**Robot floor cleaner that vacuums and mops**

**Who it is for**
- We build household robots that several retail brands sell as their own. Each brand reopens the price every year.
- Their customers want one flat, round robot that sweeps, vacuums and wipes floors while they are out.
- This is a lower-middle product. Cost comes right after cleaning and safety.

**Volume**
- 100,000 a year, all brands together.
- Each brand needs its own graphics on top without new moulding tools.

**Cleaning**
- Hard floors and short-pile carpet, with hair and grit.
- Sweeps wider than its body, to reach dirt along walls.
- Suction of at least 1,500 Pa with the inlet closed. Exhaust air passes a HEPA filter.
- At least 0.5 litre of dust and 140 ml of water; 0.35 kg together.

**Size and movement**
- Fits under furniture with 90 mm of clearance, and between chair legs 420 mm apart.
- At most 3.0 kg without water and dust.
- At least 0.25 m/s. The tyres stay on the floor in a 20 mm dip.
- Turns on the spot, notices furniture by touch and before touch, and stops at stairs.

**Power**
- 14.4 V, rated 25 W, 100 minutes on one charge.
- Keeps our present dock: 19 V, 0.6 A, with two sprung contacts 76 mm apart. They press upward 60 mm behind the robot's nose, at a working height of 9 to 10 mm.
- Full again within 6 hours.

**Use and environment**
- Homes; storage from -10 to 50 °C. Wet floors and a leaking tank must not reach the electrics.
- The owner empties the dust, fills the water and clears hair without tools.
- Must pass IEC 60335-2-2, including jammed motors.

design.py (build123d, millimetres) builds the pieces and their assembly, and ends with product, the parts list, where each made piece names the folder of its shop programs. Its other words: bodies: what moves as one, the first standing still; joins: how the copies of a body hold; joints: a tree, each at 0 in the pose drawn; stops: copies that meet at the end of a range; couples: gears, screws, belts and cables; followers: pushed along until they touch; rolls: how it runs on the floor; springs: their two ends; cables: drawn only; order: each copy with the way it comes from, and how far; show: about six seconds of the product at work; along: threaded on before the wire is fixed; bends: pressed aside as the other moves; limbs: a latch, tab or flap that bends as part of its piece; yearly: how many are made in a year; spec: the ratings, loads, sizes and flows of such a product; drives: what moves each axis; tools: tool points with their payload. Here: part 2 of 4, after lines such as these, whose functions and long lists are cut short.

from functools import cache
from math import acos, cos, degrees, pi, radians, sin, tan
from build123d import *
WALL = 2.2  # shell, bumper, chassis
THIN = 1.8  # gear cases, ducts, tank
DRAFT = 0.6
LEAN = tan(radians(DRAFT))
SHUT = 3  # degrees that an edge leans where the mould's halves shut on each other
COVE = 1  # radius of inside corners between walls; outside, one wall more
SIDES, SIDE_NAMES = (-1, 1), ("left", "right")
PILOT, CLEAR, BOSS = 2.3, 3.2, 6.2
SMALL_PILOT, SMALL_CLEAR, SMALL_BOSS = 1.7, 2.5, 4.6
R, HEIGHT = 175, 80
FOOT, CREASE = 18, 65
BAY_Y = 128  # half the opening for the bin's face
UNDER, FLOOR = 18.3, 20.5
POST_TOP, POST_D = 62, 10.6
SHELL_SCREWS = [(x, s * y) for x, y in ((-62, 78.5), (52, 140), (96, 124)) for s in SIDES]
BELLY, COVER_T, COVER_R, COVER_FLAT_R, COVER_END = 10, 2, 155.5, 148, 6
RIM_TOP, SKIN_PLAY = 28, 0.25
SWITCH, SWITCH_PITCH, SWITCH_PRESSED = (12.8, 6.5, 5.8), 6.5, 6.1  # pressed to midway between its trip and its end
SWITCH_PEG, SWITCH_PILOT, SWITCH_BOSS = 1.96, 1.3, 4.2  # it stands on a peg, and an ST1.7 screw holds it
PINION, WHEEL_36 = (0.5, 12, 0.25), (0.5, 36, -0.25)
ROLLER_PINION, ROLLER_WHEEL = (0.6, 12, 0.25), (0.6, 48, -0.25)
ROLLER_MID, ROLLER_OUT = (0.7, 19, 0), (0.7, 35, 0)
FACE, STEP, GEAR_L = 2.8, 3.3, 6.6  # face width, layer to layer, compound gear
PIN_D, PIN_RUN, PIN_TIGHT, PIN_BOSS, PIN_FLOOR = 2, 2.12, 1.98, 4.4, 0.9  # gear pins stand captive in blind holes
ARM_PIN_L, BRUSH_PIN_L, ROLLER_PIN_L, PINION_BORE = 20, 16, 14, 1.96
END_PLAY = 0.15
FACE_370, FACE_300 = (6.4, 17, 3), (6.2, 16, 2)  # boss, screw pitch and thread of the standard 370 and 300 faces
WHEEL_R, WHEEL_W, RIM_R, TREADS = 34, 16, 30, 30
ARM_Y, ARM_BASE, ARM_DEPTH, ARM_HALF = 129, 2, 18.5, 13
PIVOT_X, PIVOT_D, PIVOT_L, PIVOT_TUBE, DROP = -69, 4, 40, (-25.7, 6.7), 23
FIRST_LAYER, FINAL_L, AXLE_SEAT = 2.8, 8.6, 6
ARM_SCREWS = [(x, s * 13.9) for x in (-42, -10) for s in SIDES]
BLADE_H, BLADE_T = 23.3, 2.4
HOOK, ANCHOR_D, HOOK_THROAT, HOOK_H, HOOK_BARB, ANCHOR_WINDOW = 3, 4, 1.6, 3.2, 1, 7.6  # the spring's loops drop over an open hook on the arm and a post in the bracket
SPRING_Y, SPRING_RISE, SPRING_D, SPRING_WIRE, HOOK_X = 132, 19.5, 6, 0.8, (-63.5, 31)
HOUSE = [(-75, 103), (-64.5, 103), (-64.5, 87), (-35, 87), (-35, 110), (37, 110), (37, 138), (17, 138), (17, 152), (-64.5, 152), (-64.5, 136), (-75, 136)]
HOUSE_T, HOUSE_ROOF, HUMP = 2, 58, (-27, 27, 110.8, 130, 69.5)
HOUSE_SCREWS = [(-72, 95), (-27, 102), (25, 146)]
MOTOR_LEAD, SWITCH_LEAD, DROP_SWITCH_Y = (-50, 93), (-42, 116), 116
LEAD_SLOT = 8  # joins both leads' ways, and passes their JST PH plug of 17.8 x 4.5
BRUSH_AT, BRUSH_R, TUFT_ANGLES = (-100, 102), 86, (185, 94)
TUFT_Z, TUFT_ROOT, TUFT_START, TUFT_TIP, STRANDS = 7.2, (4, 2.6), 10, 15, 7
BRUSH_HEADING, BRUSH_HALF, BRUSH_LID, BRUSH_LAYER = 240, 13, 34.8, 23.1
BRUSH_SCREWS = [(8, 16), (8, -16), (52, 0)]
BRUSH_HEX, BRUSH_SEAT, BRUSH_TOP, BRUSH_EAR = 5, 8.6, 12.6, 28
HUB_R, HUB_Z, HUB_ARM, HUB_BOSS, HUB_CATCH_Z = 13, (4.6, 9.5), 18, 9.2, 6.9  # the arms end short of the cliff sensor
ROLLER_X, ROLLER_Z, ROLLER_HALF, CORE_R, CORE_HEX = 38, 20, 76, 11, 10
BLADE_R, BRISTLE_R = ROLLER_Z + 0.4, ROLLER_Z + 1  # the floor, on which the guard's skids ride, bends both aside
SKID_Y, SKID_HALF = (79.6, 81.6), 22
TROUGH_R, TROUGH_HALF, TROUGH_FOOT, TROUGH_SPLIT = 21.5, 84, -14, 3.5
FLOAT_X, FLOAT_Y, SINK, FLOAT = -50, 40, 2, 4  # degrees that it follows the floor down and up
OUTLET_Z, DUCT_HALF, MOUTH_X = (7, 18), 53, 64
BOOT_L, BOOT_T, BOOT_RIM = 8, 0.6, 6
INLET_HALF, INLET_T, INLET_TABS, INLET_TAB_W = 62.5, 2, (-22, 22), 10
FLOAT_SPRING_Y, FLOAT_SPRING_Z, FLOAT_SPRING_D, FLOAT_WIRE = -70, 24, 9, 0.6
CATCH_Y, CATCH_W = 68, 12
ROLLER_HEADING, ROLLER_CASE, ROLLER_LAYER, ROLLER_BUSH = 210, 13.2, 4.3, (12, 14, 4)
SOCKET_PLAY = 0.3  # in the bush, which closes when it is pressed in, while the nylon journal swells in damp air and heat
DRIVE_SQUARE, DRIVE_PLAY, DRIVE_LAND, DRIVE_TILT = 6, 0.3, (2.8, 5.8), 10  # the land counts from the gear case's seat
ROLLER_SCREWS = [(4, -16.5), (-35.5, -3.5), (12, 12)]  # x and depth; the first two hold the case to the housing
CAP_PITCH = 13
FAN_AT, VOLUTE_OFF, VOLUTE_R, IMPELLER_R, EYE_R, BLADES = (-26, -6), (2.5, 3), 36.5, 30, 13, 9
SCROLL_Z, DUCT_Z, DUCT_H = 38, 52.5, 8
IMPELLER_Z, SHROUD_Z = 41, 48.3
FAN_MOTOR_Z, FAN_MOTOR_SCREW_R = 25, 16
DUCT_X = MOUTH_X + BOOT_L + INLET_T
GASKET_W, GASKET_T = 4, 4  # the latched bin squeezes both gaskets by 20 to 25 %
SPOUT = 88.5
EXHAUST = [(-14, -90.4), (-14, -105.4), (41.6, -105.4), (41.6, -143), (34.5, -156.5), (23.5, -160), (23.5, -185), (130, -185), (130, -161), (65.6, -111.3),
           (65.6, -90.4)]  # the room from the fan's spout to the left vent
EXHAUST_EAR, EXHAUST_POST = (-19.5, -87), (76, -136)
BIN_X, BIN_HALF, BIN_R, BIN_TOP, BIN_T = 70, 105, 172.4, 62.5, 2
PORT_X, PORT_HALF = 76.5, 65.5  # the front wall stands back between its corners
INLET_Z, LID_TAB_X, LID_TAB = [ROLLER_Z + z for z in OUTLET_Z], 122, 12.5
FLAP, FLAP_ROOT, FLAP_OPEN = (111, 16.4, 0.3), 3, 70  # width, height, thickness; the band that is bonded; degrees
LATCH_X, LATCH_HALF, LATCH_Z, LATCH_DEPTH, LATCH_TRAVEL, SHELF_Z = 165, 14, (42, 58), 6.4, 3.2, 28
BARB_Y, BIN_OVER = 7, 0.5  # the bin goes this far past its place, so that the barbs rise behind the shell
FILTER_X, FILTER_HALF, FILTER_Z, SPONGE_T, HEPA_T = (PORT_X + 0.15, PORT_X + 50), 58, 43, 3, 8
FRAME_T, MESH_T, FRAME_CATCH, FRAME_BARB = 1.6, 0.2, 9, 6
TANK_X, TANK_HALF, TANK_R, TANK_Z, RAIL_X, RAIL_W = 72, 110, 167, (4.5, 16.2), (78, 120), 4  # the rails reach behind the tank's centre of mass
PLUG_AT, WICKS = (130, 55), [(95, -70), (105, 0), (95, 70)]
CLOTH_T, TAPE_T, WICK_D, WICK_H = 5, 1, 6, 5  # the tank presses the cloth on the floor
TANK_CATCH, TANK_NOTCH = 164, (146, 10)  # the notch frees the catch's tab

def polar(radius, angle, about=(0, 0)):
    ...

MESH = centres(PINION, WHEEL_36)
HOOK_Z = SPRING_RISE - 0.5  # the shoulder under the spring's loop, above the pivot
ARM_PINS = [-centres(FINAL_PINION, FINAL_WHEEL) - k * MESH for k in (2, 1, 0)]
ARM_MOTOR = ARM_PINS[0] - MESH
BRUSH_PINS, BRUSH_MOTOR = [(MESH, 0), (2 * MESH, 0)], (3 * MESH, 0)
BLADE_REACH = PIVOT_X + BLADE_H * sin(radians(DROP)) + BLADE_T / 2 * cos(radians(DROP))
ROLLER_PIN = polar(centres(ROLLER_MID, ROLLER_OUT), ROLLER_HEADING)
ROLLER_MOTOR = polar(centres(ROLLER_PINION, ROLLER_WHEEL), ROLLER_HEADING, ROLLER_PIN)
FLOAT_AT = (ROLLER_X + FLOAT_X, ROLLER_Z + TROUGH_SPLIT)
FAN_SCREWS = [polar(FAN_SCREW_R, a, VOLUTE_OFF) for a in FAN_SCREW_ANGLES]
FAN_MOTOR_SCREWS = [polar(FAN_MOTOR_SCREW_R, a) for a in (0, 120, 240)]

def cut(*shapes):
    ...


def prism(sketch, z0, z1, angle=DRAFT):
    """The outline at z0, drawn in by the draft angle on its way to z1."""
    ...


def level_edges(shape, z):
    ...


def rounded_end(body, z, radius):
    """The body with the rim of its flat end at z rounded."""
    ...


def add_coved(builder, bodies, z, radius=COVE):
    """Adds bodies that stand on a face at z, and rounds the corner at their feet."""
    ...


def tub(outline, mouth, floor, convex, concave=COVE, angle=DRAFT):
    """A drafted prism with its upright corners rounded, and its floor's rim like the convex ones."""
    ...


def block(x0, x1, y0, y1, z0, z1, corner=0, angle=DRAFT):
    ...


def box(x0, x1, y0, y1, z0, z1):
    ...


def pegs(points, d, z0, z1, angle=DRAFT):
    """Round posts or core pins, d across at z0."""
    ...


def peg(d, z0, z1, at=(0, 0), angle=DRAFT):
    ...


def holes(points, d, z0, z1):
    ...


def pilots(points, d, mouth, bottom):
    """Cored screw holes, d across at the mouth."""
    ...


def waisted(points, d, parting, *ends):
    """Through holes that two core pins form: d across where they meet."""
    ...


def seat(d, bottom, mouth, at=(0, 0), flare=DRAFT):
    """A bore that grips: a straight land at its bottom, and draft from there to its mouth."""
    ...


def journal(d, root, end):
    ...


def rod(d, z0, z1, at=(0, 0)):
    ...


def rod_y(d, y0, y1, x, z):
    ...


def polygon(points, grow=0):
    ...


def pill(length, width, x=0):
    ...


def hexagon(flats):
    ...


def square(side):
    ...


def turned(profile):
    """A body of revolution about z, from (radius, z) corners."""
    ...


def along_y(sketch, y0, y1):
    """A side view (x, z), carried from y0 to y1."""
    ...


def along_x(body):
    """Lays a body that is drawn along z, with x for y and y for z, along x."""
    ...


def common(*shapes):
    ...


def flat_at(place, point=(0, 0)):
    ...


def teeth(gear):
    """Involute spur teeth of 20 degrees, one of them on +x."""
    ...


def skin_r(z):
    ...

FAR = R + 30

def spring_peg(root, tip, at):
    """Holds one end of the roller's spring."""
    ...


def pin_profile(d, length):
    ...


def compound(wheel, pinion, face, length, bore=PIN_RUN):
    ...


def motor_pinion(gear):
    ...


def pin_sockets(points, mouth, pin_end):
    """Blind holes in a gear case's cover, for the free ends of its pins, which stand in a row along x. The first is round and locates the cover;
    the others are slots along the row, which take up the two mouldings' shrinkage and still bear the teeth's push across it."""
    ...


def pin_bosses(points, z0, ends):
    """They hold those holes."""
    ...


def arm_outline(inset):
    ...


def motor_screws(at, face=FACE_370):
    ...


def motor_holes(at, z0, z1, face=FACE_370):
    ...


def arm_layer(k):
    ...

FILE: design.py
def arm_hook(up, z0, z1):
    """Open upward, its barb turned away from the spring."""
    x, back, throat, top = HOOK_X[0], HOOK_X[0] - HOOK, HOOK_Z + HOOK_THROAT, HOOK_Z + HOOK_H
    side = [(x - 0.1, HOOK_Z - 1), (x, HOOK_Z), (x, top - 1), (x - 1, top), (back - HOOK_BARB, top), (back - HOOK_BARB, throat), (back, throat), (back, HOOK_Z - 1)]
    return prism(polygon([(u, up * v) for u, v in side][::up]), z0, z1, 0)


@cache
def swing_arm(up):
    """up: the way along y in which the spring's ear and the switch's blade stand."""
    pivot, axis, heads = (PIVOT_X, 0), SPRING_Y - ARM_Y, motor_screws((ARM_MOTOR, 0))
    with BuildPart() as arm:
        add([prism(arm_outline(0), 0, ARM_DEPTH), *pegs(ARM_SCREWS, SMALL_BOSS + 0.3, 0, ARM_DEPTH), *pegs(heads, 10, 0, ARM_DEPTH)])
        nose = ARM_MOTOR - 5.5
        add(prism(polygon([(PIVOT_X, -up * 4.2), (nose, -up * 9.5), (nose, up * 9.5), (PIVOT_X + 3, up * 15), (PIVOT_X, up * 15)][::up]), 0, 3))
        add([block(3, 14.5, -1, 1, 2, PIVOT_TUBE[1] - 0.2).moved(Location((PIVOT_X, 0, 0), a)) for a in (-24, 24)])  # ribs from the pivot to the case
        add([peg(8.6, 0, PIVOT_TUBE[1], pivot), peg(8.6, 0, PIVOT_TUBE[0], pivot)])
        add([block(PIVOT_X - 2.5, HOOK_X[0] - 0.1, 0, up * (HOOK_Z - 1), 0, 3),
             block(HOOK_X[0] - HOOK - 0.3, HOOK_X[0], 0, up * HOOK_Z, 0, axis + HOOK / 2 + 1), arm_hook(up, axis - HOOK / 2, axis + HOOK / 2)])
        add(box(PIVOT_X - BLADE_T / 2, PIVOT_X + BLADE_T / 2, 0, up * BLADE_H, -3, 0))
        add(block(PIVOT_X - BLADE_T / 2, PIVOT_X + BLADE_T / 2, 0, up * BLADE_H, 0, -20))
        cut(rounded_end(prism(arm_outline(THIN), ARM_DEPTH, ARM_BASE), ARM_BASE, COVE / 2), *pegs(heads, 6.4, ARM_DEPTH, ARM_BASE))
        add([peg(12, 1, AXLE_SEAT), *[peg(PIN_BOSS, 1, arm_layer(k) - END_PLAY, (x, 0)) for k, x in enumerate(ARM_PINS)]])
        cut(seat(7.92, 0, AXLE_SEAT), seat(PIVOT_D - 0.05, -1, PIVOT_TUBE[1], pivot), peg(PIVOT_D + 0.8, PIVOT_TUBE[0], -1, pivot),
            *motor_holes((ARM_MOTOR, 0), 0, 3),
            *[seat(PIN_TIGHT, PIN_FLOOR, ARM_DEPTH, (x, 0)) for x in ARM_PINS], *pilots(ARM_SCREWS, SMALL_PILOT + 0.2, ARM_DEPTH, ARM_DEPTH - 8),
            *pegs(ARM_SCREWS, 2.2, 0, ARM_DEPTH - 9.5))
    return arm.part


def make_left_arm():
    return swing_arm(1)


def make_right_arm():
    with BuildPart() as arm:
        add(swing_arm(1))
        mirror(about=Plane.XZ, mode=Mode.REPLACE)
    return arm.part


def make_arm_cover():
    pins, ends = [(x, 0) for x in ARM_PINS[::-1]], [arm_layer(2) + FINAL_L, arm_layer(1) + GEAR_L, arm_layer(0) + GEAR_L]
    with BuildPart() as cover:
        add([prism(arm_outline(0.2), 0, THIN, 0), *holes(ARM_SCREWS, SMALL_BOSS + 0.6, 0, THIN)])
        add(pin_bosses(pins, 0, [z + END_PLAY - ARM_DEPTH for z in ends]))
        add([*pin_bosses(pins, THIN, [THIN + 1.6] * len(pins)), rod(7, arm_layer(3) + 5.3 - ARM_DEPTH, 0)])
        cut(rod(3.7, -1, THIN), *pin_sockets(pins, -ARM_DEPTH, PIN_FLOOR + ARM_PIN_L - ARM_DEPTH), *holes(ARM_SCREWS, SMALL_CLEAR, 0, THIN))
    return cover.part


AXLE = [(0, -10.5), (3.7, -10.5), (4, -10.2), (4, -9), (2.5, -9), (2.5, -1.2), (1.98, -0.3), (1.98, 7.9), (1.75, 8.4), (1.75, 20), (1.45, 20.3), (0, 20.3)]


def make_wheel_axle():
    with BuildPart() as axle:
        add(turned(AXLE))  # knurled for wheel and gear
    return axle.part


def make_pivot_pin():
    with BuildPart() as pin:
        add(turned(pin_profile(PIVOT_D, PIVOT_L)))  # knurled where the arm grips it
    return pin.part


def make_axle_bush():
    with BuildPart() as bush:
        add([rod(8, -AXLE_SEAT, 0), rod(12, 0, 2)])
        cut(rod(4, -AXLE_SEAT, 2))
        rims = bush.edges().filter_by(GeomType.CIRCLE).group_by(Axis.Z)
        chamfer(rims[0] + rims[-1], 0.2)
    return bush.part


def tyre_keys():
    key = block(RIM_R - 1.5, RIM_R + 1, -1.2, 1.2, -1, -1 - WHEEL_W)
    return [key.moved(Rot(0, 0, 60 * k)) for k in range(6)]


@cache
def make_wheel():
    face, back = -1, -1 - WHEEL_W
    with BuildPart() as wheel:
        add([peg(2 * RIM_R, face, back), *tyre_keys()])
        cut(peg(2 * RIM_R - 4, back, face - WALL))
        add([peg(9.4, face, -9), rod(8, face, -0.2)])
        fillet(level_edges(wheel.part, face - WALL), COVE)
        add([block(4, RIM_R - 1, -0.7, 0.7, face - 1, -8.5).moved(Rot(0, 0, 60 * k + 30)) for k in range(6)])
        cut(seat(4.92, -0.2, back))
    return wheel.part


@cache
def make_tyre():
    """Moulded onto the wheel, so that it runs at its drawn size."""
    face, back = -1, -1 - WHEEL_W
    with BuildPart() as tyre:
        add(rod(2 * WHEEL_R, back, face))
        chamfer(tyre.edges().filter_by(GeomType.CIRCLE), 0.6)
        cut(peg(2 * RIM_R, face, back), *tyre_keys())
        grooves = [box(WHEEL_R - 1.3, WHEEL_R + 1, -1.2, 1.2, z, z + WHEEL_W / 2) for z in (back, back + WHEEL_W / 2)]
        cut(*[groove.moved(Rot(0, 0, (k + row / 2) * 360 / TREADS + 3)) for row, groove in enumerate(grooves) for k in range(TREADS)])
    return tyre.part


def drop_switch_holes():
    """The screw's, then the peg's."""
    return [(BLADE_REACH + SWITCH_PRESSED, DROP_SWITCH_Y + s * SWITCH_PITCH / 2) for s in SIDES]


def bracket_room(grow=0):
    x0, x1, y0, y1, top = HUMP
    hump = block(x0 - grow, x1 + grow, y0 - grow, y1 + grow, HOUSE_ROOF - COVE, top + grow, COVE + grow + 0.5)
    with BuildPart() as room:
        add([tub(polygon(HOUSE, grow), FLOOR, HOUSE_ROOF + grow, COVE + grow, COVE + HOUSE_T - grow), rounded_end(hump, top + grow, COVE + grow)])
        fillet(room.edges(Select.NEW), COVE)
    return room.part


def bracket_pins():
    """The two cross holes for the pivot pin."""
    inner, outer = HOUSE[0][1], HOUSE[-1][1]
    return [rod_y(PIVOT_D + 0.2, inner - 6, inner + 1, PIVOT_X, WHEEL_R), rod_y(PIVOT_D + 0.2, outer - 1, outer + 6, PIVOT_X, WHEEL_R)]


def anchor_window(side):
    """Through roof and rear wall: a spring hook reaches in here, draws the spring straight back and drops its loop over the post."""
    y = side * SPRING_Y
    return block(HUMP[1] + HOUSE_T + 0.6, HOUSE[5][0] + 6, y - ANCHOR_WINDOW / 2, y + ANCHOR_WINDOW / 2, WHEEL_R + HOOK_Z, HOUSE_ROOF + 3, angle=-SHUT)


def lead_slot():
    with BuildSketch() as outline:
        SlotCenterPoint((Vector(MOTOR_LEAD) + Vector(SWITCH_LEAD)) / 2, SWITCH_LEAD, LEAD_SLOT)
    return outline.sketch


@cache
def make_right_bracket():
    roof, (switch_screw, switch_peg) = HOUSE_ROOF + 1, drop_switch_holes()
    with BuildPart() as bracket:
        add(bracket_room(HOUSE_T))
        add([block(x - 6.8, x + 6.8, y - 6.8, y + 6.8, FLOOR, FLOOR + WALL, 2.5, 0) for x, y in HOUSE_SCREWS])
        cut(bracket_room())
        cut(anchor_window(1))
        # The spring's anchor: a barbed post on a gusset of the rear wall
        x, wall, shelf = HOOK_X[1] + ANCHOR_D / 2, HOUSE[5][0] + 0.8, WHEEL_R + HOOK_Z
        gusset = polygon([(HOOK_X[1], shelf), (HOOK_X[1] + 0.05, shelf - 3), (wall, shelf - 14), (wall, shelf)])
        add([common(along_y(gusset, 0, FAR), block(0, FAR, SPRING_Y - ANCHOR_D / 2 - 0.1, SPRING_Y + ANCHOR_D / 2 + 0.1, shelf, shelf - 14)),
             peg(ANCHOR_D, shelf, shelf + HOOK_H, (x, SPRING_Y)),
             block(x, x + ANCHOR_D / 2 + HOOK_BARB, SPRING_Y - 1.3, SPRING_Y + 1.3, shelf + HOOK_THROAT, shelf + HOOK_H)])
        add([block(-1, 1, ARM_Y + 8, HOUSE[8][1] - 5, roof, WHEEL_R + ARM_HALF - 8 * LEAN),  # upper stop
             block(BLADE_REACH - 0.08, BLADE_REACH + 8, ARM_Y - 5.6, ARM_Y - 2.6, roof, HOUSE_ROOF - 6),  # lower stop
             peg(SWITCH_BOSS, roof, HOUSE_ROOF + 4.6, switch_screw), rod(SWITCH_PEG, HOUSE_ROOF - 3, roof, switch_peg)])
        cut(*bracket_pins(), rod(SWITCH_PILOT, HOUSE_ROOF, HOUSE_ROOF + 5, switch_screw), *holes(HOUSE_SCREWS, CLEAR, FLOOR, FLOOR + WALL),
            prism(lead_slot(), HOUSE_ROOF - 1, roof + 2, 0))
    return bracket.part


def make_left_bracket():
    with BuildPart() as bracket:
        add(make_right_bracket())
        mirror(about=Plane.XZ, mode=Mode.REPLACE)
    return bracket.part


# ---------------------------------------------------------------- side brushes

def brush_outline(inset):
    return pill(3 * MESH + 2 * (BRUSH_HALF - inset), 2 * (BRUSH_HALF - inset), 1.5 * MESH)


def brush_gear_top(k):
    return BRUSH_LAYER + FACE + (k + 1) * STEP


def make_brush_case():
    base = FLOOR + THIN
    with BuildPart() as case:
        add([rounded_end(prism(brush_outline(0), BRUSH_LID, FLOOR), FLOOR, COVE + THIN), *pegs(BRUSH_SCREWS, BOSS + 1, BRUSH_LID, BRUSH_EAR),
             peg(13.6, FLOOR, base - 7.5), *pegs(BRUSH_PINS, PIN_BOSS, FLOOR, UNDER)])
        cut(rounded_end(prism(brush_outline(THIN), BRUSH_LID, base), base, COVE))
        add([peg(PIN_BOSS, base - 1, brush_gear_top(k) - GEAR_L - END_PLAY, p) for k, p in enumerate(BRUSH_PINS)])
        cut(seat(9.92, base - 6, base), rod(6.4, BELLY, base), *[seat(PIN_TIGHT, UNDER + PIN_FLOOR, BRUSH_LID, p) for p in BRUSH_PINS],
            *pegs(BRUSH_SCREWS, CLEAR + 0.2, BRUSH_EAR, BRUSH_LID))
    return case.part


def make_brush_lid():
    with BuildPart() as lid:
        add([prism(brush_outline(0.15), 0, THIN, 0), *holes(BRUSH_SCREWS, BOSS + 1.2, 0, THIN)])
        add(pin_bosses(BRUSH_PINS, 0, [brush_gear_top(k) + END_PLAY - BRUSH_LID for k in (0, 1)]))
        cut(rod(4.2, 0, THIN), *motor_holes(BRUSH_MOTOR, 0, THIN, FACE_300),
            *pin_sockets(BRUSH_PINS, -10, UNDER + PIN_FLOOR + BRUSH_PIN_L - BRUSH_LID), *holes(BRUSH_SCREWS, CLEAR, 0, THIN))
    return lid.part


def make_brush_post():
    """Its split end snaps into the hub, which pulls off by hand."""
    with BuildPart() as post:
        add(prism(teeth(WHEEL_36), BRUSH_LAYER, BRUSH_LAYER + FACE, 0))
        add([rod(8, FLOOR + THIN + 0.1, BRUSH_LAYER), journal(5.85, FLOOR + THIN + 0.1, BRUSH_TOP), prism(hexagon(BRUSH_HEX - 0.06), BRUSH_TOP, BRUSH_SEAT),
             peg(5, BRUSH_LAYER + FACE, BRUSH_LID - END_PLAY), rod(4, BRUSH_LID - 1, BRUSH_LID + THIN)])
        add(turned([(0, HUB_CATCH_Z - 2), (1.6, HUB_CATCH_Z - 2), (2.25, HUB_CATCH_Z - 1), (2.25, HUB_CATCH_Z - 0.4), (1.85, HUB_CATCH_Z),
                    (1.85, BRUSH_SEAT + 0.5), (0, BRUSH_SEAT + 0.5)]))
        cut(box(-0.5, 0.5, -4, 4, 0, BRUSH_TOP + 3), peg(2.1, BRUSH_LID + THIN, BRUSH_SEAT + 12))  # the slit ends below the bush
    return post.part


def tuft_root(reach):
    width, height = TUFT_ROOT
    return box(TUFT_START, reach, -width / 2, width / 2, TUFT_Z - height / 2, TUFT_Z + height / 2)


def make_brush_hub():
    """Domed below, with the post's barbs sunk in it, so that it rides over an edge."""
    (low, top), well = HUB_Z, SMALL_BOSS + 0.3
    with BuildPart() as hub:
        with BuildSketch(Plane.XZ) as dome:
            with BuildLine():
                TangentArc((well, low), (HUB_R, TUFT_Z), tangent=(1, 0))
                Polyline((HUB_R, TUFT_Z), (0, TUFT_Z), (0, low), (well, low))
            make_face()
        revolve(dome.sketch, Axis.Z)
        add([peg(2 * HUB_R, TUFT_Z, top), peg(HUB_BOSS, top, BRUSH_TOP - 0.1)])
        cut(turned([(HUB_BOSS / 2, top), (TUFT_START - 1.2, top), (TUFT_START - 1.3, HUB_CATCH_Z), (HUB_BOSS / 2 + 0.1, HUB_CATCH_Z)]))
        with PolarLocations(0, 3):
            add([block(TUFT_START - 1, HUB_ARM, -3.6, 3.6, TUFT_Z, top), block(TUFT_START - 3, HUB_ARM, -3.6, 3.6, TUFT_Z, low + 0.3, angle=28) - rod(2 * TUFT_START - 2, 0, top)])
            cut(tuft_root(HUB_ARM + 1))
        cut(prism(hexagon(BRUSH_HEX), BRUSH_SEAT, BRUSH_TOP, 0), rod(4, 0, BRUSH_TOP), rod(well, low, HUB_CATCH_Z))
    return hub.part


def make_tuft():
    """A bundle of nylon bristles that fans out and sinks to the floor."""
    width, height = TUFT_ROOT
    bend, part = 34, 58
    spread = lambda x: width / 2 + (TUFT_TIP - width) / 2 * (x - bend) / (BRUSH_R - bend)
    ends = []
    for k in range(STRANDS):
        a, b, tip = 2 * k / STRANDS - 1, 2 * (k + 1) / STRANDS - 1, BRUSH_R - 1.2 * (k % 2)
        ends += [(tip, (a + 0.04) * spread(tip)), (tip, (b - 0.04) * spread(tip)), (part, b * spread(part))]
    with BuildPart() as tuft:
        add(prism(polygon([(TUFT_START, -width / 2), (bend, -width / 2), *ends[:-1], (bend, width / 2), (TUFT_START, width / 2)]), 0, BELLY, 0))
        side = polygon([(TUFT_START, TUFT_Z - height / 2), (bend, TUFT_Z - height / 2), (part, 1.4), (BRUSH_R, 0.1), (BRUSH_R, 2), (part, 4.2),
                        (bend, TUFT_Z + height / 2), (TUFT_START, TUFT_Z + height / 2)])
        add(along_y(side, -TUFT_TIP, TUFT_TIP), mode=Mode.INTERSECT)
    return tuft.part


# ---------------------------------------------------------------- roller module

TROUGH_OUT = TROUGH_R + 2.5
MOUTH = MOUTH_X - ROLLER_X


def arch(half, shoulder, top, foot):
    with BuildSketch() as outline:
        with BuildLine():
            ThreePointArc((half, shoulder), (0, top), (-half, shoulder))
            Polyline((-half, shoulder), (-foot, TROUGH_FOOT), (foot, TROUGH_FOOT), (half, shoulder))
        make_face()
    return along_y(outline.sketch, -TROUGH_HALF - 1, TROUGH_HALF + 1)


def trough_room():
    sill = block(0, TROUGH_R - 0.4, -DUCT_HALF, DUCT_HALF, 0, OUTLET_Z[0] + 2)  # blunts the outlet's lower edge
    with BuildPart() as room:
        add(common(arch(TROUGH_R + 0.1, 1, TROUGH_R, TROUGH_R + 0.3), block(-30, 30, 1.8 - TROUGH_HALF, TROUGH_HALF - 1.8, TROUGH_FOOT, 30)))
        fillet(room.edges().filter_by(lambda e: abs(e.center().Y) > ROLLER_HALF and e.center().Z > TROUGH_FOOT + 1), COVE / 2)
        add(sill)
    return room.part


def outlet_passage():
    return along_x(block(-DUCT_HALF, DUCT_HALF, *OUTLET_Z, MOUTH, 8, 2))


def end_slot(side):
    """Open downward, for the roller's ends."""
    return block(-5.15, 5.15, side * (TROUGH_HALF - 4), side * (TROUGH_HALF + 3), TROUGH_FOOT - 1, 5)


def case_screw_holes():
    return [rod_y(SMALL_PILOT, TROUGH_HALF - 7.6, TROUGH_HALF + 2, x, -depth) for x, depth in ROLLER_SCREWS[:2]]


@cache
def make_roller_housing():
    (top_x, top_z), (front_x, _), rest = ROLLER_SCREWS[0], ROLLER_SCREWS[1], FLOOR - ROLLER_Z
    with BuildPart() as housing:
        add(arch(TROUGH_OUT, TROUGH_SPLIT, TROUGH_R + WALL, TROUGH_OUT - 0.2))
        add(block(-30, 30, -TROUGH_HALF - 0.2, TROUGH_HALF + 9, TROUGH_SPLIT, 30) + block(-30, 30, -TROUGH_HALF - 0.2, TROUGH_HALF + 9, TROUGH_SPLIT, -30),
            mode=Mode.INTERSECT)
        cut(box(-30, 30, TROUGH_HALF, TROUGH_HALF + 9, -30, 30))
        add(block(5, MOUTH - 1, -DUCT_HALF - 2.2, DUCT_HALF + 2.2, TROUGH_SPLIT, OUTLET_Z[1] + 2))
        flange = block(MOUTH - 2.4, MOUTH + 1, -DUCT_HALF - BOOT_RIM - 0.3, DUCT_HALF + BOOT_RIM + 0.3, OUTLET_Z[0] - BOOT_RIM, OUTLET_Z[1] + BOOT_RIM)
        add(flange - box(MOUTH, MOUTH + 2, -FAR, FAR, -30, 30))  # seat of the boot
        root = 1 - TROUGH_OUT
        arm = polygon([(FLOAT_X, rest), (root, rest + (root - FLOAT_X) * tan(radians(SINK))), (root, 2 * TROUGH_SPLIT - rest), (FLOAT_X, 2 * TROUGH_SPLIT - rest)])
        for s in SIDES:
            y0, y1 = sorted((s * (FLOAT_Y - 1.5), s * (FLOAT_Y + 1.5)))
            add([along_y(arm, y0, y1), rod_y(6, y0, y1, FLOAT_X, TROUGH_SPLIT),  # sunk fully, the arms lie on the chassis
                 rod_y(5, s * FLOAT_Y, s * (FLOAT_Y + 7.5), FLOAT_X, TROUGH_SPLIT)])
            add([box(t * (TROUGH_OUT - 1), t * (TROUGH_OUT + 0.8), s * CATCH_Y - CATCH_W / 2, s * CATCH_Y + CATCH_W / 2, TROUGH_SPLIT - 1.5, TROUGH_SPLIT + 0.5)
                 for t in SIDES])  # the guard's catches
        add([box(front_x, 1 - TROUGH_OUT, TROUGH_HALF - 2.4, TROUGH_HALF, TROUGH_SPLIT - 2.2, TROUGH_SPLIT + 2.2),
             rod_y(SMALL_BOSS, TROUGH_HALF - 7.6, TROUGH_HALF, front_x, TROUGH_SPLIT)])
        add(peg(FLOAT_SPRING_D + 1, TROUGH_R - 2, FLOAT_SPRING_Z, (0, FLOAT_SPRING_Y)))
        add(spring_peg(FLOAT_SPRING_Z, FLOAT_SPRING_Z + 5, (0, FLOAT_SPRING_Y)))
        cut(trough_room())
        add(block(top_x - 2.1, top_x + 2.1, TROUGH_HALF - 7.6, TROUGH_HALF - 1, TROUGH_R + 0.5, -top_z - 2.2))
        cut(outlet_passage(), *[end_slot(s) for s in SIDES], *case_screw_holes())
    return housing.part


def tab_room(s, t):
    """A snap tab of the guard and the window beside it taper together, so that the mould shuts on leaning faces."""
    return block(t * (TROUGH_OUT - 1.7), t * 30, s * CATCH_Y - CATCH_W / 2, s * CATCH_Y + CATCH_W / 2, TROUGH_FOOT - 3, TROUGH_SPLIT + 5, angle=SHUT)


def guard_windows(z1):
    inside = block(-TROUGH_OUT - 1.12, TROUGH_OUT + 1.12, -FAR, FAR, TROUGH_FOOT - 3, z1)
    return [common(tab_room(s, t), inside) for s in SIDES for t in SIDES]


def skid_side(top):
    with BuildSketch() as outline:
        with BuildLine():
            ThreePointArc((-SKID_HALF, top), (0, -ROLLER_Z), (SKID_HALF, top))
            Line((SKID_HALF, top), (-SKID_HALF, top))
        make_face()
    return outline.sketch


def make_roller_guard():
    low, tab, hook = TROUGH_FOOT - 2, TROUGH_OUT + 0.9, TROUGH_SPLIT + 0.55
    with BuildPart() as guard:
        add(along_y(polygon([(-27, TROUGH_FOOT), (-27, low + 1.2), (-23, low), (27, low), (27, TROUGH_FOOT)]), -TROUGH_HALF, TROUGH_HALF - 0.2))
        cut(block(-16.2, 16.2, -ROLLER_HALF - 3, ROLLER_HALF + 3, TROUGH_FOOT, low, 2, 0))
        add([common(along_y(skid_side(low), -TROUGH_HALF, TROUGH_HALF), block(-30, 30, s * SKID_Y[0], s * SKID_Y[1], low, -30)) for s in SIDES])
        for s in SIDES:
            for t in SIDES:  # snap tabs
                side = [(tab + 2, TROUGH_FOOT - 0.5), (tab + 1.3, hook + 3.5), (tab + 0.3, hook + 3.5), (tab - 0.8, hook + 1.2), (tab - 0.8, TROUGH_FOOT - 0.5)]
                add(common(along_y(polygon([(t * x, z) for x, z in side][::t]), -TROUGH_HALF, TROUGH_HALF), tab_room(s, t)))
            add(block(-4.8, 4.8, s * (TROUGH_HALF - 2.1), s * (TROUGH_HALF - 0.2), TROUGH_FOOT - 1, -5.05))  # closes the end slot
            add([block(t * 12, t * 20, s * (TROUGH_HALF - 3.6), s * (TROUGH_HALF - 2), TROUGH_FOOT - 1, TROUGH_FOOT + 3) for t in SIDES])  # locate it in the trough
        apex = TROUGH_OUT + 0.8 + hook  # the four barbs slope at 45 degrees, and let go at a pull of about 17 N
        ramps = along_y(polygon([(0, apex), (-50, apex - 50), (50, apex - 50)]), -TROUGH_HALF, TROUGH_HALF)
        cut(*[common(window, ramps) for window in guard_windows(hook + 1)])
    return guard.part


def lip_section():
    """A rubber ramp behind the roller, from the floor up to the guard."""
    low, floor = TROUGH_FOOT - 2, -ROLLER_Z
    return [(12.4, floor), (13.6, floor), (17.4, low - 1), (22, low - 1), (22, low), (16.2, low)]


def make_floor_lip():
    with BuildPart() as lip:
        extrude(polygon(lip_section()), ROLLER_HALF, both=True)
    return lip.part


def blade_foot(play):
    """The T of a blade's foot, or of its slot."""
    a, b, inner, outer = 2.1 + play, 1 + play, CORE_R - 3.9 - play, CORE_R - 2.1 + play
    return [(outer, b), (outer, a), (inner, a), (inner, -a), (outer, -a), (outer, -b)]


def core_section():
    with BuildSketch() as section:
        Circle(CORE_R)
        add(hexagon(CORE_HEX), mode=Mode.SUBTRACT)
        with PolarLocations(0, 4):
            add(polygon([*blade_foot(0.05), (CORE_R + 1, -1.05), (CORE_R + 1, 1.05)]), mode=Mode.SUBTRACT)
    return section.sketch


def blade_section():
    return [*blade_foot(0), (CORE_R + 1, -1), (BLADE_R, -0.5), (BLADE_R, 0.5), (CORE_R + 1, 1)]


def make_roller_core():
    with BuildPart() as core:
        extrude(core_section(), ROLLER_HALF, both=True)
    return core.part


def make_roller_blade():
    with BuildPart() as blade:
        extrude(polygon(blade_section()), ROLLER_HALF, both=True)
    return blade.part


def make_bristle_strip():
    with BuildPart() as strip:
        extrude(polygon([*blade_foot(0), (CORE_R + 0.5, -1), (CORE_R + 0.5, 1)]), ROLLER_HALF, both=True)
        tuft = along_y(polygon([(CORE_R, -1.5), (BRISTLE_R, -3.2), (BRISTLE_R, 3.2), (CORE_R, 1.5)]), -0.8, 0.8)
        add([tuft.moved(Pos(0, 0, 8 * k)) for k in range(-9, 10)])
    return strip.part


def roller_end(stub, cored=9):
    with BuildPart() as end:
        add([rod(2 * CORE_R + 2, 0, 2), prism(hexagon(CORE_HEX - 0.04), 0, -8, 0), stub])
        cut(peg(6, -8, 0), peg(2.4, 0, cored))
    return end.part


def make_drive_end():
    """A square peg, of full size along the socket's land, with a lead-in beyond it."""
    start, end = (TROUGH_HALF - ROLLER_HALF + z for z in DRIVE_LAND)
    side = square(DRIVE_SQUARE - DRIVE_PLAY)
    return roller_end(prism(side, start, 2, -DRAFT) + prism(side, start, end, 0) + prism(side, end, end + 0.6, 40), end - 1.5)


def make_idle_end():
    return roller_end(turned([(0, 2), (3.3, 2), (3.25, 3.6), (2.4, 3.6), (2.4, 10.5), (0, 10.5)]))


def make_bearing_block():
    with BuildPart() as bearing:
        add([block(-4.9, 4.9, -5, 4.95, 0, 5, 1, 0), rod(16, -2, 0)])
        cut(rod(5, -2, 5), box(-9, 9, -9, -5, -2, 0))
    return bearing.part


def roller_case_pegs(inset, z0, z1, angle=DRAFT):
    return [peg(2 * (r - inset), z0, z1, at, angle) for r, at in ((15.4, (0, 0)), (17.8, ROLLER_PIN), (13.6, ROLLER_MOTOR))]


ROLLER_MID_L = 8.6
ROLLER_MID_TOP = ROLLER_LAYER + ROLLER_MID_L - 0.3


def make_roller_case():
    """Of filled nylon, which bears the heat of the motor that is screwed to it."""
    with BuildPart() as case:
        add(roller_case_pegs(0, 0, ROLLER_CASE) + pegs(ROLLER_SCREWS, 5.4, 0, ROLLER_CASE))
        cut(*[rounded_end(room, 2, COVE / 2) for room in roller_case_pegs(THIN, ROLLER_CASE, 2)])
        add([peg(ROLLER_BUSH[1] + 3.6, 1, ROLLER_BUSH[2]), peg(PIN_BOSS, 1, ROLLER_MID_TOP - ROLLER_MID_L - END_PLAY, ROLLER_PIN)])
        cut(seat(ROLLER_BUSH[1] - 0.08, 0, ROLLER_BUSH[2]), seat(PIN_TIGHT, PIN_FLOOR, 5, ROLLER_PIN), *motor_holes(ROLLER_MOTOR, 0, 3),
            *waisted(ROLLER_SCREWS[:2], SMALL_CLEAR - 0.1, 0, ROLLER_CASE), *pilots(ROLLER_SCREWS[2:], SMALL_PILOT + 0.2, ROLLER_CASE, 2))
    return case.part


def make_roller_cover():
    with BuildPart() as cover:
        add(roller_case_pegs(0.15, 0, THIN, 0) + holes(ROLLER_SCREWS, 5.6, 0, THIN))
        add(rod(PIN_BOSS, ROLLER_MID_TOP + END_PLAY - ROLLER_CASE, THIN + 1, ROLLER_PIN))
        cut(rod(4.2, 0, THIN), *pin_sockets([ROLLER_PIN], -1, PIN_FLOOR + ROLLER_PIN_L - ROLLER_CASE), *holes(ROLLER_SCREWS, SMALL_CLEAR, 0, THIN))
    return cover.part


def make_roller_pinion():
    return motor_pinion(ROLLER_PINION)


def make_roller_gear():
    with BuildPart() as gear:
        add(compound(ROLLER_WHEEL, ROLLER_MID, 3.5, ROLLER_MID_L))
        cut(turned([(2.6, ROLLER_MID_L), (4.6, ROLLER_MID_L), (4.5, 2.5), (2.7, 2.5)]))
    return gear.part

def make_socket_gear():
    top = ROLLER_LAYER + 4.5
    with BuildPart() as gear:
        add(prism(teeth(ROLLER_OUT), ROLLER_LAYER, top, 0))
        cut(turned([(6.2, top), (9.3, top), (9.2, top - 2), (6.3, top - 2)]))
        add([rod(ROLLER_BUSH[0] - SOCKET_PLAY, 0.2, ROLLER_LAYER), rod(ROLLER_BUSH[1], 4.1, ROLLER_LAYER), peg(5.4, top, ROLLER_CASE - END_PLAY),
             rod(4, top, ROLLER_CASE + THIN)])
        # The socket's mouth flares, so that the roller tilts in it and comes out downward
        cut(prism(square(DRIVE_SQUARE), DRIVE_LAND[0], top - 1.8, 0), prism(square(DRIVE_SQUARE), DRIVE_LAND[0], 0, -DRIVE_TILT), rod(2, 0, ROLLER_CASE + THIN))
    return gear.part


def make_pivot_cap():
    with BuildPart() as cap:
        add(prism(pill(CAP_PITCH + 5.6, 5.6), 0, 2, 0))
        cut(*holes([(s * CAP_PITCH / 2, 0) for s in SIDES], SMALL_CLEAR, 0, 2))
    return cap.part


def make_inlet_boot():
    """A soft sleeve, drawn along z. Its lips are bonded to housing and inlet frame, and its waist flexes as the roller floats."""
    r, height = BOOT_L / 2, OUTLET_Z[1] - OUTLET_Z[0]
    with BuildPart() as boot:
        with BuildSketch() as passage:
            RectangleRounded(2 * DUCT_HALF, height, 2)
        with BuildSketch(Plane.YZ.shift_origin((0, height / 2, 0))) as section:
            with BuildLine():
                ThreePointArc((r, 0), (0, r), (r, BOOT_L))
                Polyline((r, BOOT_L), (BOOT_RIM, BOOT_L), (BOOT_RIM, BOOT_L - BOOT_T), (r, BOOT_L - BOOT_T))
                ThreePointArc((r, BOOT_L - BOOT_T), (BOOT_T, r), (r, BOOT_T))
                Polyline((r, BOOT_T), (BOOT_RIM, BOOT_T), (BOOT_RIM, 0), (r, 0))
            make_face()
        sweep(section.sketch, passage.sketch.wire())
    return boot.part


def make_inlet_frame():
    """Stands still between boot and bin, and carries the gasket. Drawn with z toward the tail and y up."""
    top = DUCT_Z - GASKET_W - 0.1
    with BuildPart() as frame:
        add(block(-INLET_HALF, INLET_HALF, FLOOR, top, 0, INLET_T, 1, 0))
        chamfer(frame.edges().filter_by(Axis.X).group_by(Axis.Y)[-1].sort_by(Axis.Z)[0], 0.7)
        add([block(y - INLET_TAB_W / 2, y + INLET_TAB_W / 2, UNDER + 0.2, FLOOR + 2, 0, INLET_T, 1, 0) for y in INLET_TABS])
        cut(block(-DUCT_HALF, DUCT_HALF, *INLET_Z, 0, INLET_T, 2, 0))
    return frame.part


def gasket(height):
    with BuildPart() as foam:
        with BuildSketch() as outline:
            RectangleRounded(2 * (DUCT_HALF + GASKET_W), height + 2 * GASKET_W, 1)
            RectangleRounded(2 * DUCT_HALF, height, 1, mode=Mode.SUBTRACT)
        extrude(outline.sketch, GASKET_T)
    return foam.part


def make_inlet_gasket():
    return gasket(INLET_Z[1] - INLET_Z[0])


def make_duct_gasket():
    return gasket(DUCT_H)


# ---------------------------------------------------------------- fan, about its axis

DUCT_END = DUCT_X - FAN_AT[0]


def volute(grow, mouth=0):
    x, y = VOLUTE_OFF
    with BuildSketch() as outline:
        with Locations(VOLUTE_OFF):
            Circle(VOLUTE_R + grow)
        Polygon((x + 14 - grow, y - SPOUT - mouth), (x + VOLUTE_R + grow - 1.5, y - SPOUT - mouth), (x + VOLUTE_R + grow - 0.2, y), (x + 14 - grow, y), align=None)
    return outline.sketch


def make_fan_scroll():
    floor, top = SCROLL_Z + 2, DUCT_Z - 2
    with BuildPart() as scroll:
        add([prism(volute(2), SCROLL_Z, top), *pegs(FAN_SCREWS, BOSS + 0.4, SCROLL_Z, top)])
        add_coved(scroll, pegs(FAN_MOTOR_SCREWS, SMALL_BOSS + 0.3, SCROLL_Z, FAN_MOTOR_Z), SCROLL_Z, COVE / 2)
        x, y = VOLUTE_OFF
        add(block(x + 12, x + VOLUTE_R + 0.4, y - SPOUT, y - SPOUT + 2, SCROLL_Z, FLOOR))  # a foot carries the spout, and closes the exhaust duct under it
        cut(rounded_end(prism(volute(0.1, 5), top, floor), floor, COVE))
        cut(rod(9, SCROLL_Z, floor), *waisted(FAN_SCREWS, CLEAR, SCROLL_Z, top), *pilots(FAN_MOTOR_SCREWS, SMALL_PILOT, FAN_MOTOR_Z, SCROLL_Z))
    return scroll.part


def duct_outline(grow, end):
    middle, neck = -FAN_AT[1], EYE_R + 7 + grow
    with BuildSketch() as outline:
        with BuildLine():
            ThreePointArc((0, neck), (-neck, 0), (0, -neck))
            Polyline((0, -neck), (36 - grow / 3, -neck), (80 - grow / 3, middle - DUCT_HALF - grow), (end, middle - DUCT_HALF - grow),
                     (end, middle + DUCT_HALF + grow), (80 - grow / 3, middle + DUCT_HALF + grow), (36 - grow / 3, neck), (0, neck))
        make_face()
    return outline.sketch


def make_air_duct():
    base, top, middle = DUCT_Z - 2, DUCT_Z + DUCT_H, -FAN_AT[1]
    lift = radians(FLOAT)
    stop = (FLOAT_AT[0] - FLOAT_X * cos(lift) - FAN_AT[0], FLOAT_AT[1] - FLOAT_X * sin(lift) + (TROUGH_R + WALL - TROUGH_SPLIT) * cos(lift) + 0.1)
    with BuildPart() as duct:
        add([prism(volute(2), base, DUCT_Z, 0), *holes(FAN_SCREWS, BOSS + 0.6, base, DUCT_Z)])
        add_coved(duct, [prism(duct_outline(2, DUCT_END - 0.5), base, top)], DUCT_Z, COVE / 2)
        add_coved(duct, [box(DUCT_END - 2, DUCT_END, middle - DUCT_HALF - 4, middle + DUCT_HALF + 4, DUCT_Z - 4, top)], base)
        add(block(stop[0] - 5, stop[0] + 2, middle - 1, middle + 1, base, stop[1]))  # the roller housing's upper stop
        add([block(DUCT_END - 5.5, DUCT_END - INLET_T - 0.05, middle + y - 0.8, middle + y + 0.8, base, base - 5) + box(DUCT_END - 3, DUCT_END - 1, middle + y - 0.7,
             middle + y + 0.7, DUCT_Z - 4, base) for y in INLET_TABS])  # they back the inlet frame
        cut(rounded_end(prism(duct_outline(0.1, DUCT_END + 3), top, DUCT_Z), DUCT_Z, COVE))
        cut(turned([(0, base), (EYE_R, base), (EYE_R + 0.1, base + 1), (EYE_R + 1.2, DUCT_Z), (0, DUCT_Z)]), *holes(FAN_SCREWS, CLEAR, base, DUCT_Z))
    return duct.part


def make_duct_cover():
    middle = -FAN_AT[1]
    with BuildPart() as cover:
        add([prism(duct_outline(1.9, DUCT_END - 0.5), 0, THIN, 0), block(DUCT_END - 2, DUCT_END, middle - DUCT_HALF - 4, middle + DUCT_HALF + 4, 0, 4)])
        add(common(prism(duct_outline(-0.1, DUCT_END), 0, -1.2, 0) - prism(duct_outline(-1.4, DUCT_END + 1), 0, -1.2, 0), box(-30, 84, -70, 70, -2, 0)))  # tongue that locates it
    return cover.part


def exhaust_room(grow, top):
    return tub(polygon(EXHAUST, grow), FLOOR, top, COVE + grow, COVE + 2 - grow, SHUT)


def spout_way():
    x, y = flat_at(Pos(*FAN_AT), VOLUTE_OFF)
    return block(x + 11.4, x + VOLUTE_R + 1.1, y - SPOUT - 3, y - SPOUT + 6, FLOOR, DUCT_Z)


def rim_way():
    inner = R - WALL - SKIN_PLAY - 2.35
    return turned([(inner, FLOOR), (FAR, FLOOR), (FAR, RIM_TOP + 0.1), (inner + 0.1, RIM_TOP + 0.1)])


def make_exhaust_duct():
    """A hood on the chassis' floor. It drops over the fan's spout, and opens against the shell round the left vent. Drawn about the robot's middle."""
    top, (x, y) = DUCT_Z + THIN, EXHAUST_EAR
    with BuildPart() as hood:
        add(common(exhaust_room(2, top), peg(2 * (R - WALL - SKIN_PLAY), FLOOR, top)))
        add(block(x - 4.5, EXHAUST[0][0] - 1, y - 7, y + 4.5, FLOOR, FLOOR + WALL, 2, 0))
        cut(exhaust_room(0, DUCT_Z), spout_way(), rim_way())
        cut(*holes(SHELL_SCREWS, POST_D - 0.2, DUCT_Z, top), *holes([EXHAUST_EAR, EXHAUST_POST], CLEAR, FLOOR, top))
    return hood.part


def make_impeller():
    back = IMPELLER_Z + 1.5
    with BuildSketch() as blade:
        with BuildLine():
            ThreePointArc(polar(EYE_R - 1, 0), polar(21, 24), polar(IMPELLER_R - 0.3, 44))
            Line(polar(IMPELLER_R - 0.3, 44), polar(IMPELLER_R - 0.3, 47.5))
            ThreePointArc(polar(IMPELLER_R - 0.3, 47.5), polar(21, 29), polar(EYE_R - 1, 7.5))
            Line(polar(EYE_R - 1, 7.5), polar(EYE_R - 1, 0))
        make_face()
    with BuildPart() as impeller:
        add([rod(2 * IMPELLER_R, IMPELLER_Z, back), peg(7, IMPELLER_Z, SHROUD_Z - 1, angle=4)])
        with PolarLocations(0, BLADES):
            add(prism(blade.sketch, back, SHROUD_Z, 1.2))
        cut(seat(2.94, IMPELLER_Z, SHROUD_Z))
    return impeller.part


def make_impeller_shroud():
    with BuildPart() as shroud:
        lip = [(IMPELLER_R - 0.2, 0), (IMPELLER_R - 0.2, -0.6), (IMPELLER_R + 0.7, -0.6), (IMPELLER_R + 0.7, 1.2)]  # centres it on the blades
        add(turned([(EYE_R, 0), *lip, (EYE_R + 1.4, 1.2), (EYE_R + 1.2, 1.8), (EYE_R, 1.8)]))
    return shroud.part


# ---------------------------------------------------------------- bin and tank

def d_shape(x, half, radius, inset=0, notch=None, recess=None):
    """A disc, cut off at x and at its sides. A notch behind and a recess in front each reach to an x, and have a half width."""
    with BuildSketch() as outline:
        Circle(radius - inset)
        with Locations((x + inset, 0)):
            Rectangle(radius, 2 * (half - inset), align=(Align.MIN, Align.CENTER), mode=Mode.INTERSECT)
        fillet(outline.vertices().filter_by(lambda v: abs(v.Y) > half - inset - 0.1), 6 - inset)
        for step, way in ((notch, 1), (recess, -1)):
            if step:
                end, y = step[0] - way * inset, step[1] + inset
                with Locations((end + way * radius / 2, 0)):
                    Rectangle(radius, 2 * y, mode=Mode.SUBTRACT)
                corners = lambda: outline.vertices().filter_by(lambda v: abs(abs(v.Y) - y) < 1e-3).group_by(lambda v: round(way * v.X, 3))
                fillet(corners()[0], COVE + inset)
                fillet(corners()[-1], 4 - inset)
    return outline.sketch


def bin_outline(inset):
    return d_shape(BIN_X, BIN_HALF, BIN_R, inset, (LATCH_X - LATCH_DEPTH - 0.05, LATCH_HALF + 0.05), (PORT_X, PORT_HALF))


FILTER_SIZE = (FILTER_X[1] - FILTER_X[0] - 3.6, 2 * FILTER_HALF - 3.6)
FILTER_MIDDLE = sum(FILTER_X) / 2


def bin_room():
    return rounded_end(prism(bin_outline(BIN_T), BIN_TOP, FLOOR + BIN_T), FLOOR + BIN_T, COVE)


def bin_windows():
    """The inlet, its sill a little under the inlet frame's, and the notch that the lid's filter box fills, with a lead-in."""
    return [along_x(block(-DUCT_HALF, DUCT_HALF, INLET_Z[0] - 0.3, INLET_Z[1], PORT_X - 1, PORT_X + BIN_T + 2.5, 2)),
            block(PORT_X - 1, PORT_X + BIN_T + 2.5, -FILTER_HALF - 0.1, FILTER_HALF + 0.1, BIN_TOP, FILTER_Z),
            block(PORT_X - 1, PORT_X + BIN_T + 2.5, -FILTER_HALF - 0.7, FILTER_HALF + 0.7, BIN_TOP, BIN_TOP - 1, angle=45)]


@cache
def make_dust_bin():
    with BuildPart() as dust_bin:
        add(rounded_end(prism(bin_outline(0), BIN_TOP, FLOOR), FLOOR, COVE + BIN_T))
        add([block(LID_TAB_X - 5, LID_TAB_X + 5, s * (BIN_HALF - 1), s * (BIN_HALF + 0.8), BIN_TOP, BIN_TOP - LID_TAB) for s in SIDES])  # the lid's catches
        cut(bin_room(), *bin_windows())
    return dust_bin.part


def make_inlet_flap():
    """Hangs inside the inlet: the air lifts it, and it falls shut when the fan stops. Drawn with y up."""
    with BuildPart() as flap:
        with BuildSketch() as outline:
            RectangleRounded(*FLAP[:2], 1, align=(Align.CENTER, Align.MAX))
        extrude(outline.sketch, FLAP[2])
    return flap.part


def lid_windows(z1):
    """Through these the mould forms the barbs; they narrow on the three sides where it shuts."""
    tabs = block(0, FAR, -BIN_HALF - 1.3, BIN_HALF + 1.3, BIN_T + 1, z1)
    return [common(block(LID_TAB_X - 4.1, LID_TAB_X + 4.1, s * (BIN_HALF - 1.2), s * FAR, BIN_T + 1, z1, angle=SHUT), tabs) for s in SIDES]


def filter_outlet(x0):
    return along_x(box(-DUCT_HALF, DUCT_HALF, FILTER_Z + SPONGE_T + HEPA_T + 0.3 - BIN_TOP, DUCT_Z + DUCT_H - BIN_TOP, x0, FILTER_X[0] + 2.5))


def frame_pocket(side, reach):
    """Takes a barb of the filter frame."""
    low = FILTER_Z + FRAME_CATCH - BIN_TOP
    return box(FILTER_MIDDLE - FRAME_BARB / 2 - 0.15, FILTER_MIDDLE + FRAME_BARB / 2 + 0.15, side * FILTER_HALF, side * reach, low, low + 3.5)


def make_bin_lid():
    """The filters sit in a box under it and come off with it, which leaves the bin wide open. The box's front meets the fan's gasket."""
    (x0, x1), low = FILTER_X, FILTER_Z - BIN_TOP
    with BuildPart() as lid:
        add(prism(bin_outline(0.15), 0, BIN_T))
        chamfer(lid.edges().group_by(Axis.Z)[-1], 0.6)
        lip = prism(bin_outline(BIN_T + 0.2), 0, -3, 0) - prism(bin_outline(BIN_T + 1.6), 0, -3, 0)
        add(lip - box(0, x1, -FILTER_HALF - 3, FILTER_HALF + 3, -4, 1))
        # Two snap tabs; their barbs slope at 45 degrees, and each lets go at a pull of about 13 N
        add(block(LID_TAB_X - 8, LID_TAB_X + 8, -BIN_HALF - 2.7, BIN_HALF + 2.7, 0, BIN_T))
        add([block(LID_TAB_X - 8, LID_TAB_X + 8, s * (BIN_HALF + 0.95), s * (BIN_HALF + 2.7), 0, -LID_TAB - 4.5) for s in SIDES])
        cut(*lid_windows(0.3 - LID_TAB))
        for s in SIDES:
            barb = polygon([(s * (BIN_HALF + y), z - LID_TAB) for y, z in ((1.5, 0.7), (0.1, -0.7), (0.1, -1.2), (1.5, -4.2))][::s])
            add(common(along_x(prism(barb, BIN_X, BIN_R, 0)), block(LID_TAB_X - 3, LID_TAB_X + 3, -FAR, FAR, 0, -20)))
        # Filter box, with pads for the frame's catches and ribs that the filter stops on
        add_coved(lid, [block(x0, x1, -FILTER_HALF, FILTER_HALF, 0, low)], 0, COVE / 2)
        add(block(FILTER_MIDDLE - 5, FILTER_MIDDLE + 5, -FILTER_HALF - 1, FILTER_HALF + 1, 0, low + FRAME_CATCH - 2))
        cut(rounded_end(block(x0 + 1.6, x1 - 1.6, 1.6 - FILTER_HALF, FILTER_HALF - 1.6, low, 0, 1), 0, COVE / 2), filter_outlet(x0 - 1),
            *[frame_pocket(s, FILTER_HALF + 2) for s in SIDES])
        add([block(x - 0.7, x + 0.7, s * (FILTER_HALF - 4.4), s * (FILTER_HALF - 1), 0, low + SPONGE_T + HEPA_T) for x in (x0 + 10, x1 - 10) for s in SIDES])
    return lid.part


def frame_windows(reach):
    """Through these the mould forms the barbs; they widen from the barbs down."""
    half, z0, z1 = FRAME_BARB / 2 + 0.1, FRAME_CATCH + 0.05, -FRAME_T - 1
    return [common(block(FILTER_MIDDLE - half, FILTER_MIDDLE + half, s * (FILTER_HALF + 0.1), s * FAR, z0, z1, angle=-SHUT), box(0, FAR, -reach, reach, z0, z1))
            for s in SIDES]


def make_filter_frame():
    """Carries the mesh, and clicks on under the filter box; its front edge backs the bin's wall. Two tabs are spread to take it off."""
    x0, x1, tab, top = PORT_X + BIN_T + 0.4, FILTER_X[1], FILTER_HALF + 1.1, FRAME_CATCH + 3
    with BuildPart() as frame:
        add([block(x0, x1, -FILTER_HALF, FILTER_HALF, 0, -FRAME_T, 1), block(FILTER_MIDDLE - 6, FILTER_MIDDLE + 6, -tab - 1.5, tab + 1.5, 0, -FRAME_T)])
        with Locations(((x0 + x1) / 2, 0)), GridLocations(14.5, 13.4, 3, 8):
            cut(block(-6.2, 6.2, -5.7, 5.7, -FRAME_T, 0, 1, 0))
        cut(*frame_windows(tab))
        for s in SIDES:
            add(block(FILTER_MIDDLE - 6, FILTER_MIDDLE + 6, s * tab, s * (tab + 1.5), 0, top + 2))
            barb = polygon([(s * y, z) for y, z in ((tab + 0.5, FRAME_CATCH + 0.05), (tab + 0.5, top), (tab - 0.9, FRAME_CATCH + 0.6), (tab - 0.9, FRAME_CATCH + 0.05))][::s])
            add(along_x(prism(barb, FILTER_MIDDLE - FRAME_BARB / 2, FILTER_MIDDLE + FRAME_BARB / 2, 0)))
    return frame.part


def make_filter_mesh():
    with BuildPart() as mesh:
        with BuildSketch() as outline:
            RectangleRounded(*FILTER_SIZE, 1)
        extrude(outline.sketch, MESH_T)
    return mesh.part


def make_sponge():
    with BuildPart() as sponge:
        with BuildSketch() as outline:
            RectangleRounded(*FILTER_SIZE, 1)
        extrude(outline.sketch, SPONGE_T)
    return sponge.part


def make_hepa_filter():
    # Its foam edge, which closes the gap to the frame, is left off
    x, y = FILTER_SIZE[0] / 2, FILTER_SIZE[1] / 2
    folds = [(1.5 - x + k * (2 * x - 3) / 20, 0.5 + (HEPA_T - 2.5) * (k % 2)) for k in range(21)]
    with BuildPart() as hepa:
        add(block(-x, x, -y, y, 0, HEPA_T, 1, 0))
        cut(box(2 - x, x - 2, 2.5 - y, y - 2.5, 0, HEPA_T))
        add(along_y(polygon(folds + [(u, z + 1.5) for u, z in folds[::-1]]), 1 - y, y - 1))
    return hepa.part


def bin_face_width():
    return along_x(block(0.5 - BAY_Y, BAY_Y - 0.5, 0, HEIGHT + 20, 108, FAR))


def make_bin_face():
    top, inner = CREASE - 0.5, lambda z: BIN_R - (BIN_TOP - z) * LEAN
    with BuildPart() as face:
        add(turned([(R, UNDER + 0.1), (skin_r(top), top - 0.1), (inner(top), top), (inner(UNDER), UNDER)]))
        add(bin_face_width(), mode=Mode.INTERSECT)
        # Finger window, way for the tank's catch, the latch's upper stop and its spring's shelf
        cut(along_x(block(2 - LATCH_HALF, LATCH_HALF - 2, LATCH_Z[0] - 1, LATCH_Z[1] - 2, R + 1, BIN_R - 3, 3)),
            box(BIN_R - 3, R + 1, -10, 10, FOOT, FOOT + 1.5))
        add([along_x(block(-4, 4, LATCH_Z[1] - 0.05, LATCH_Z[1] + 2, BIN_R + 0.5, LATCH_X)),
             along_x(block(-8, 8, SHELF_Z - 2, SHELF_Z + 0.05, BIN_R + 0.5, LATCH_X - 4))])
        add([along_x(block(s * 3.6 - 0.7, s * 3.6 + 0.7, SHELF_Z - 1, SHELF_Z + 2, BIN_R + 0.5, LATCH_X - 3.5)) for s in SIDES])
        # A rib behind each barb keeps the latch upright while the shell presses it down
        add([along_x(block(s * BARB_Y - 0.8, s * BARB_Y + 0.8, LATCH_Z[1] + 0.2, top - 0.2, BIN_R + 0.5, LATCH_X + LATCH_DEPTH - 0.1)) for s in SIDES])
        cut(along_x(block(-1, 1, SHELF_Z - 0.5, SHELF_Z + 1, LATCH_X + 1.5, LATCH_X - 5, angle=-DRAFT)))  # clears the vestige of the latch's gate
    return face.part


def barb_rooms(depth, angle=SHUT):
    return [block(s * BARB_Y - 1.3, s * BARB_Y + 1.3, LATCH_Z[1] - 1.2, HEIGHT + 1, 0, depth, angle=angle) for s in SIDES]


def make_bin_latch():
    """Drawn with z toward the tail and y up."""
    (low, high), tip = LATCH_Z, CREASE + 2.4
    with BuildPart() as latch:
        add([block(-LATCH_HALF, LATCH_HALF, low, high, 0, z, 2) for z in (-LATCH_DEPTH + 0.1, LATCH_DEPTH - 0.1)])
        chamfer(latch.edges().group_by(Axis.Z)[0], 0.7)  # clears the round corners of the bin's notch
        cup = block(THIN - LATCH_HALF, LATCH_HALF - THIN, low + THIN, high - THIN, LATCH_DEPTH, THIN - LATCH_DEPTH, 1)
        cut(rounded_end(cup, THIN - LATCH_DEPTH, COVE / 2))
        # The barbs' ramps run the latch's whole depth, so that pushing the bin home presses it down
        front = 0.1 - LATCH_DEPTH
        barb = polygon([(front, high - 1), (LATCH_DEPTH - 0.2, high - 1), (LATCH_DEPTH - 0.2, tip), (LATCH_DEPTH - 1, tip), (front, CREASE - 1)])
        rooms = barb_rooms(LATCH_DEPTH) + barb_rooms(-LATCH_DEPTH, DRAFT)
        add([common(prism(barb, -LATCH_HALF, LATCH_HALF, 0).moved(Rot(0, -90, 0)), room) for room in rooms])
        add(rod_y(3.4, SHELF_Z + LATCH_TRAVEL, low + 0.5, 0, 0))  # guides the spring, and is the lower stop
    return latch.part


def tank_outline(inset):
    return d_shape(TANK_X, TANK_HALF, TANK_R, inset, TANK_NOTCH)


def make_water_tank():
    low, top = TANK_Z
    with BuildPart() as tank:
        add(rounded_end(prism(tank_outline(0), top, low), low, COVE + THIN))
        cut(rounded_end(prism(tank_outline(THIN), top, low + THIN), low + THIN, COVE))
        add(pegs(WICKS, 9, low + 1, low + 4))  # wick seats
        add_coved(tank, [block(85, 135, y - 0.8, y + 0.8, low + 1, top) for y in (-35, 35)], low + THIN, COVE / 2)  # baffles
        cut(*holes(WICKS, WICK_D - 0.4, low, low + 4), *[box(x - 5, x + 5, y - 0.8, y + 0.8, low + THIN, low + 4) for x, y in WICKS])  # slots let the last water in
    return tank.part
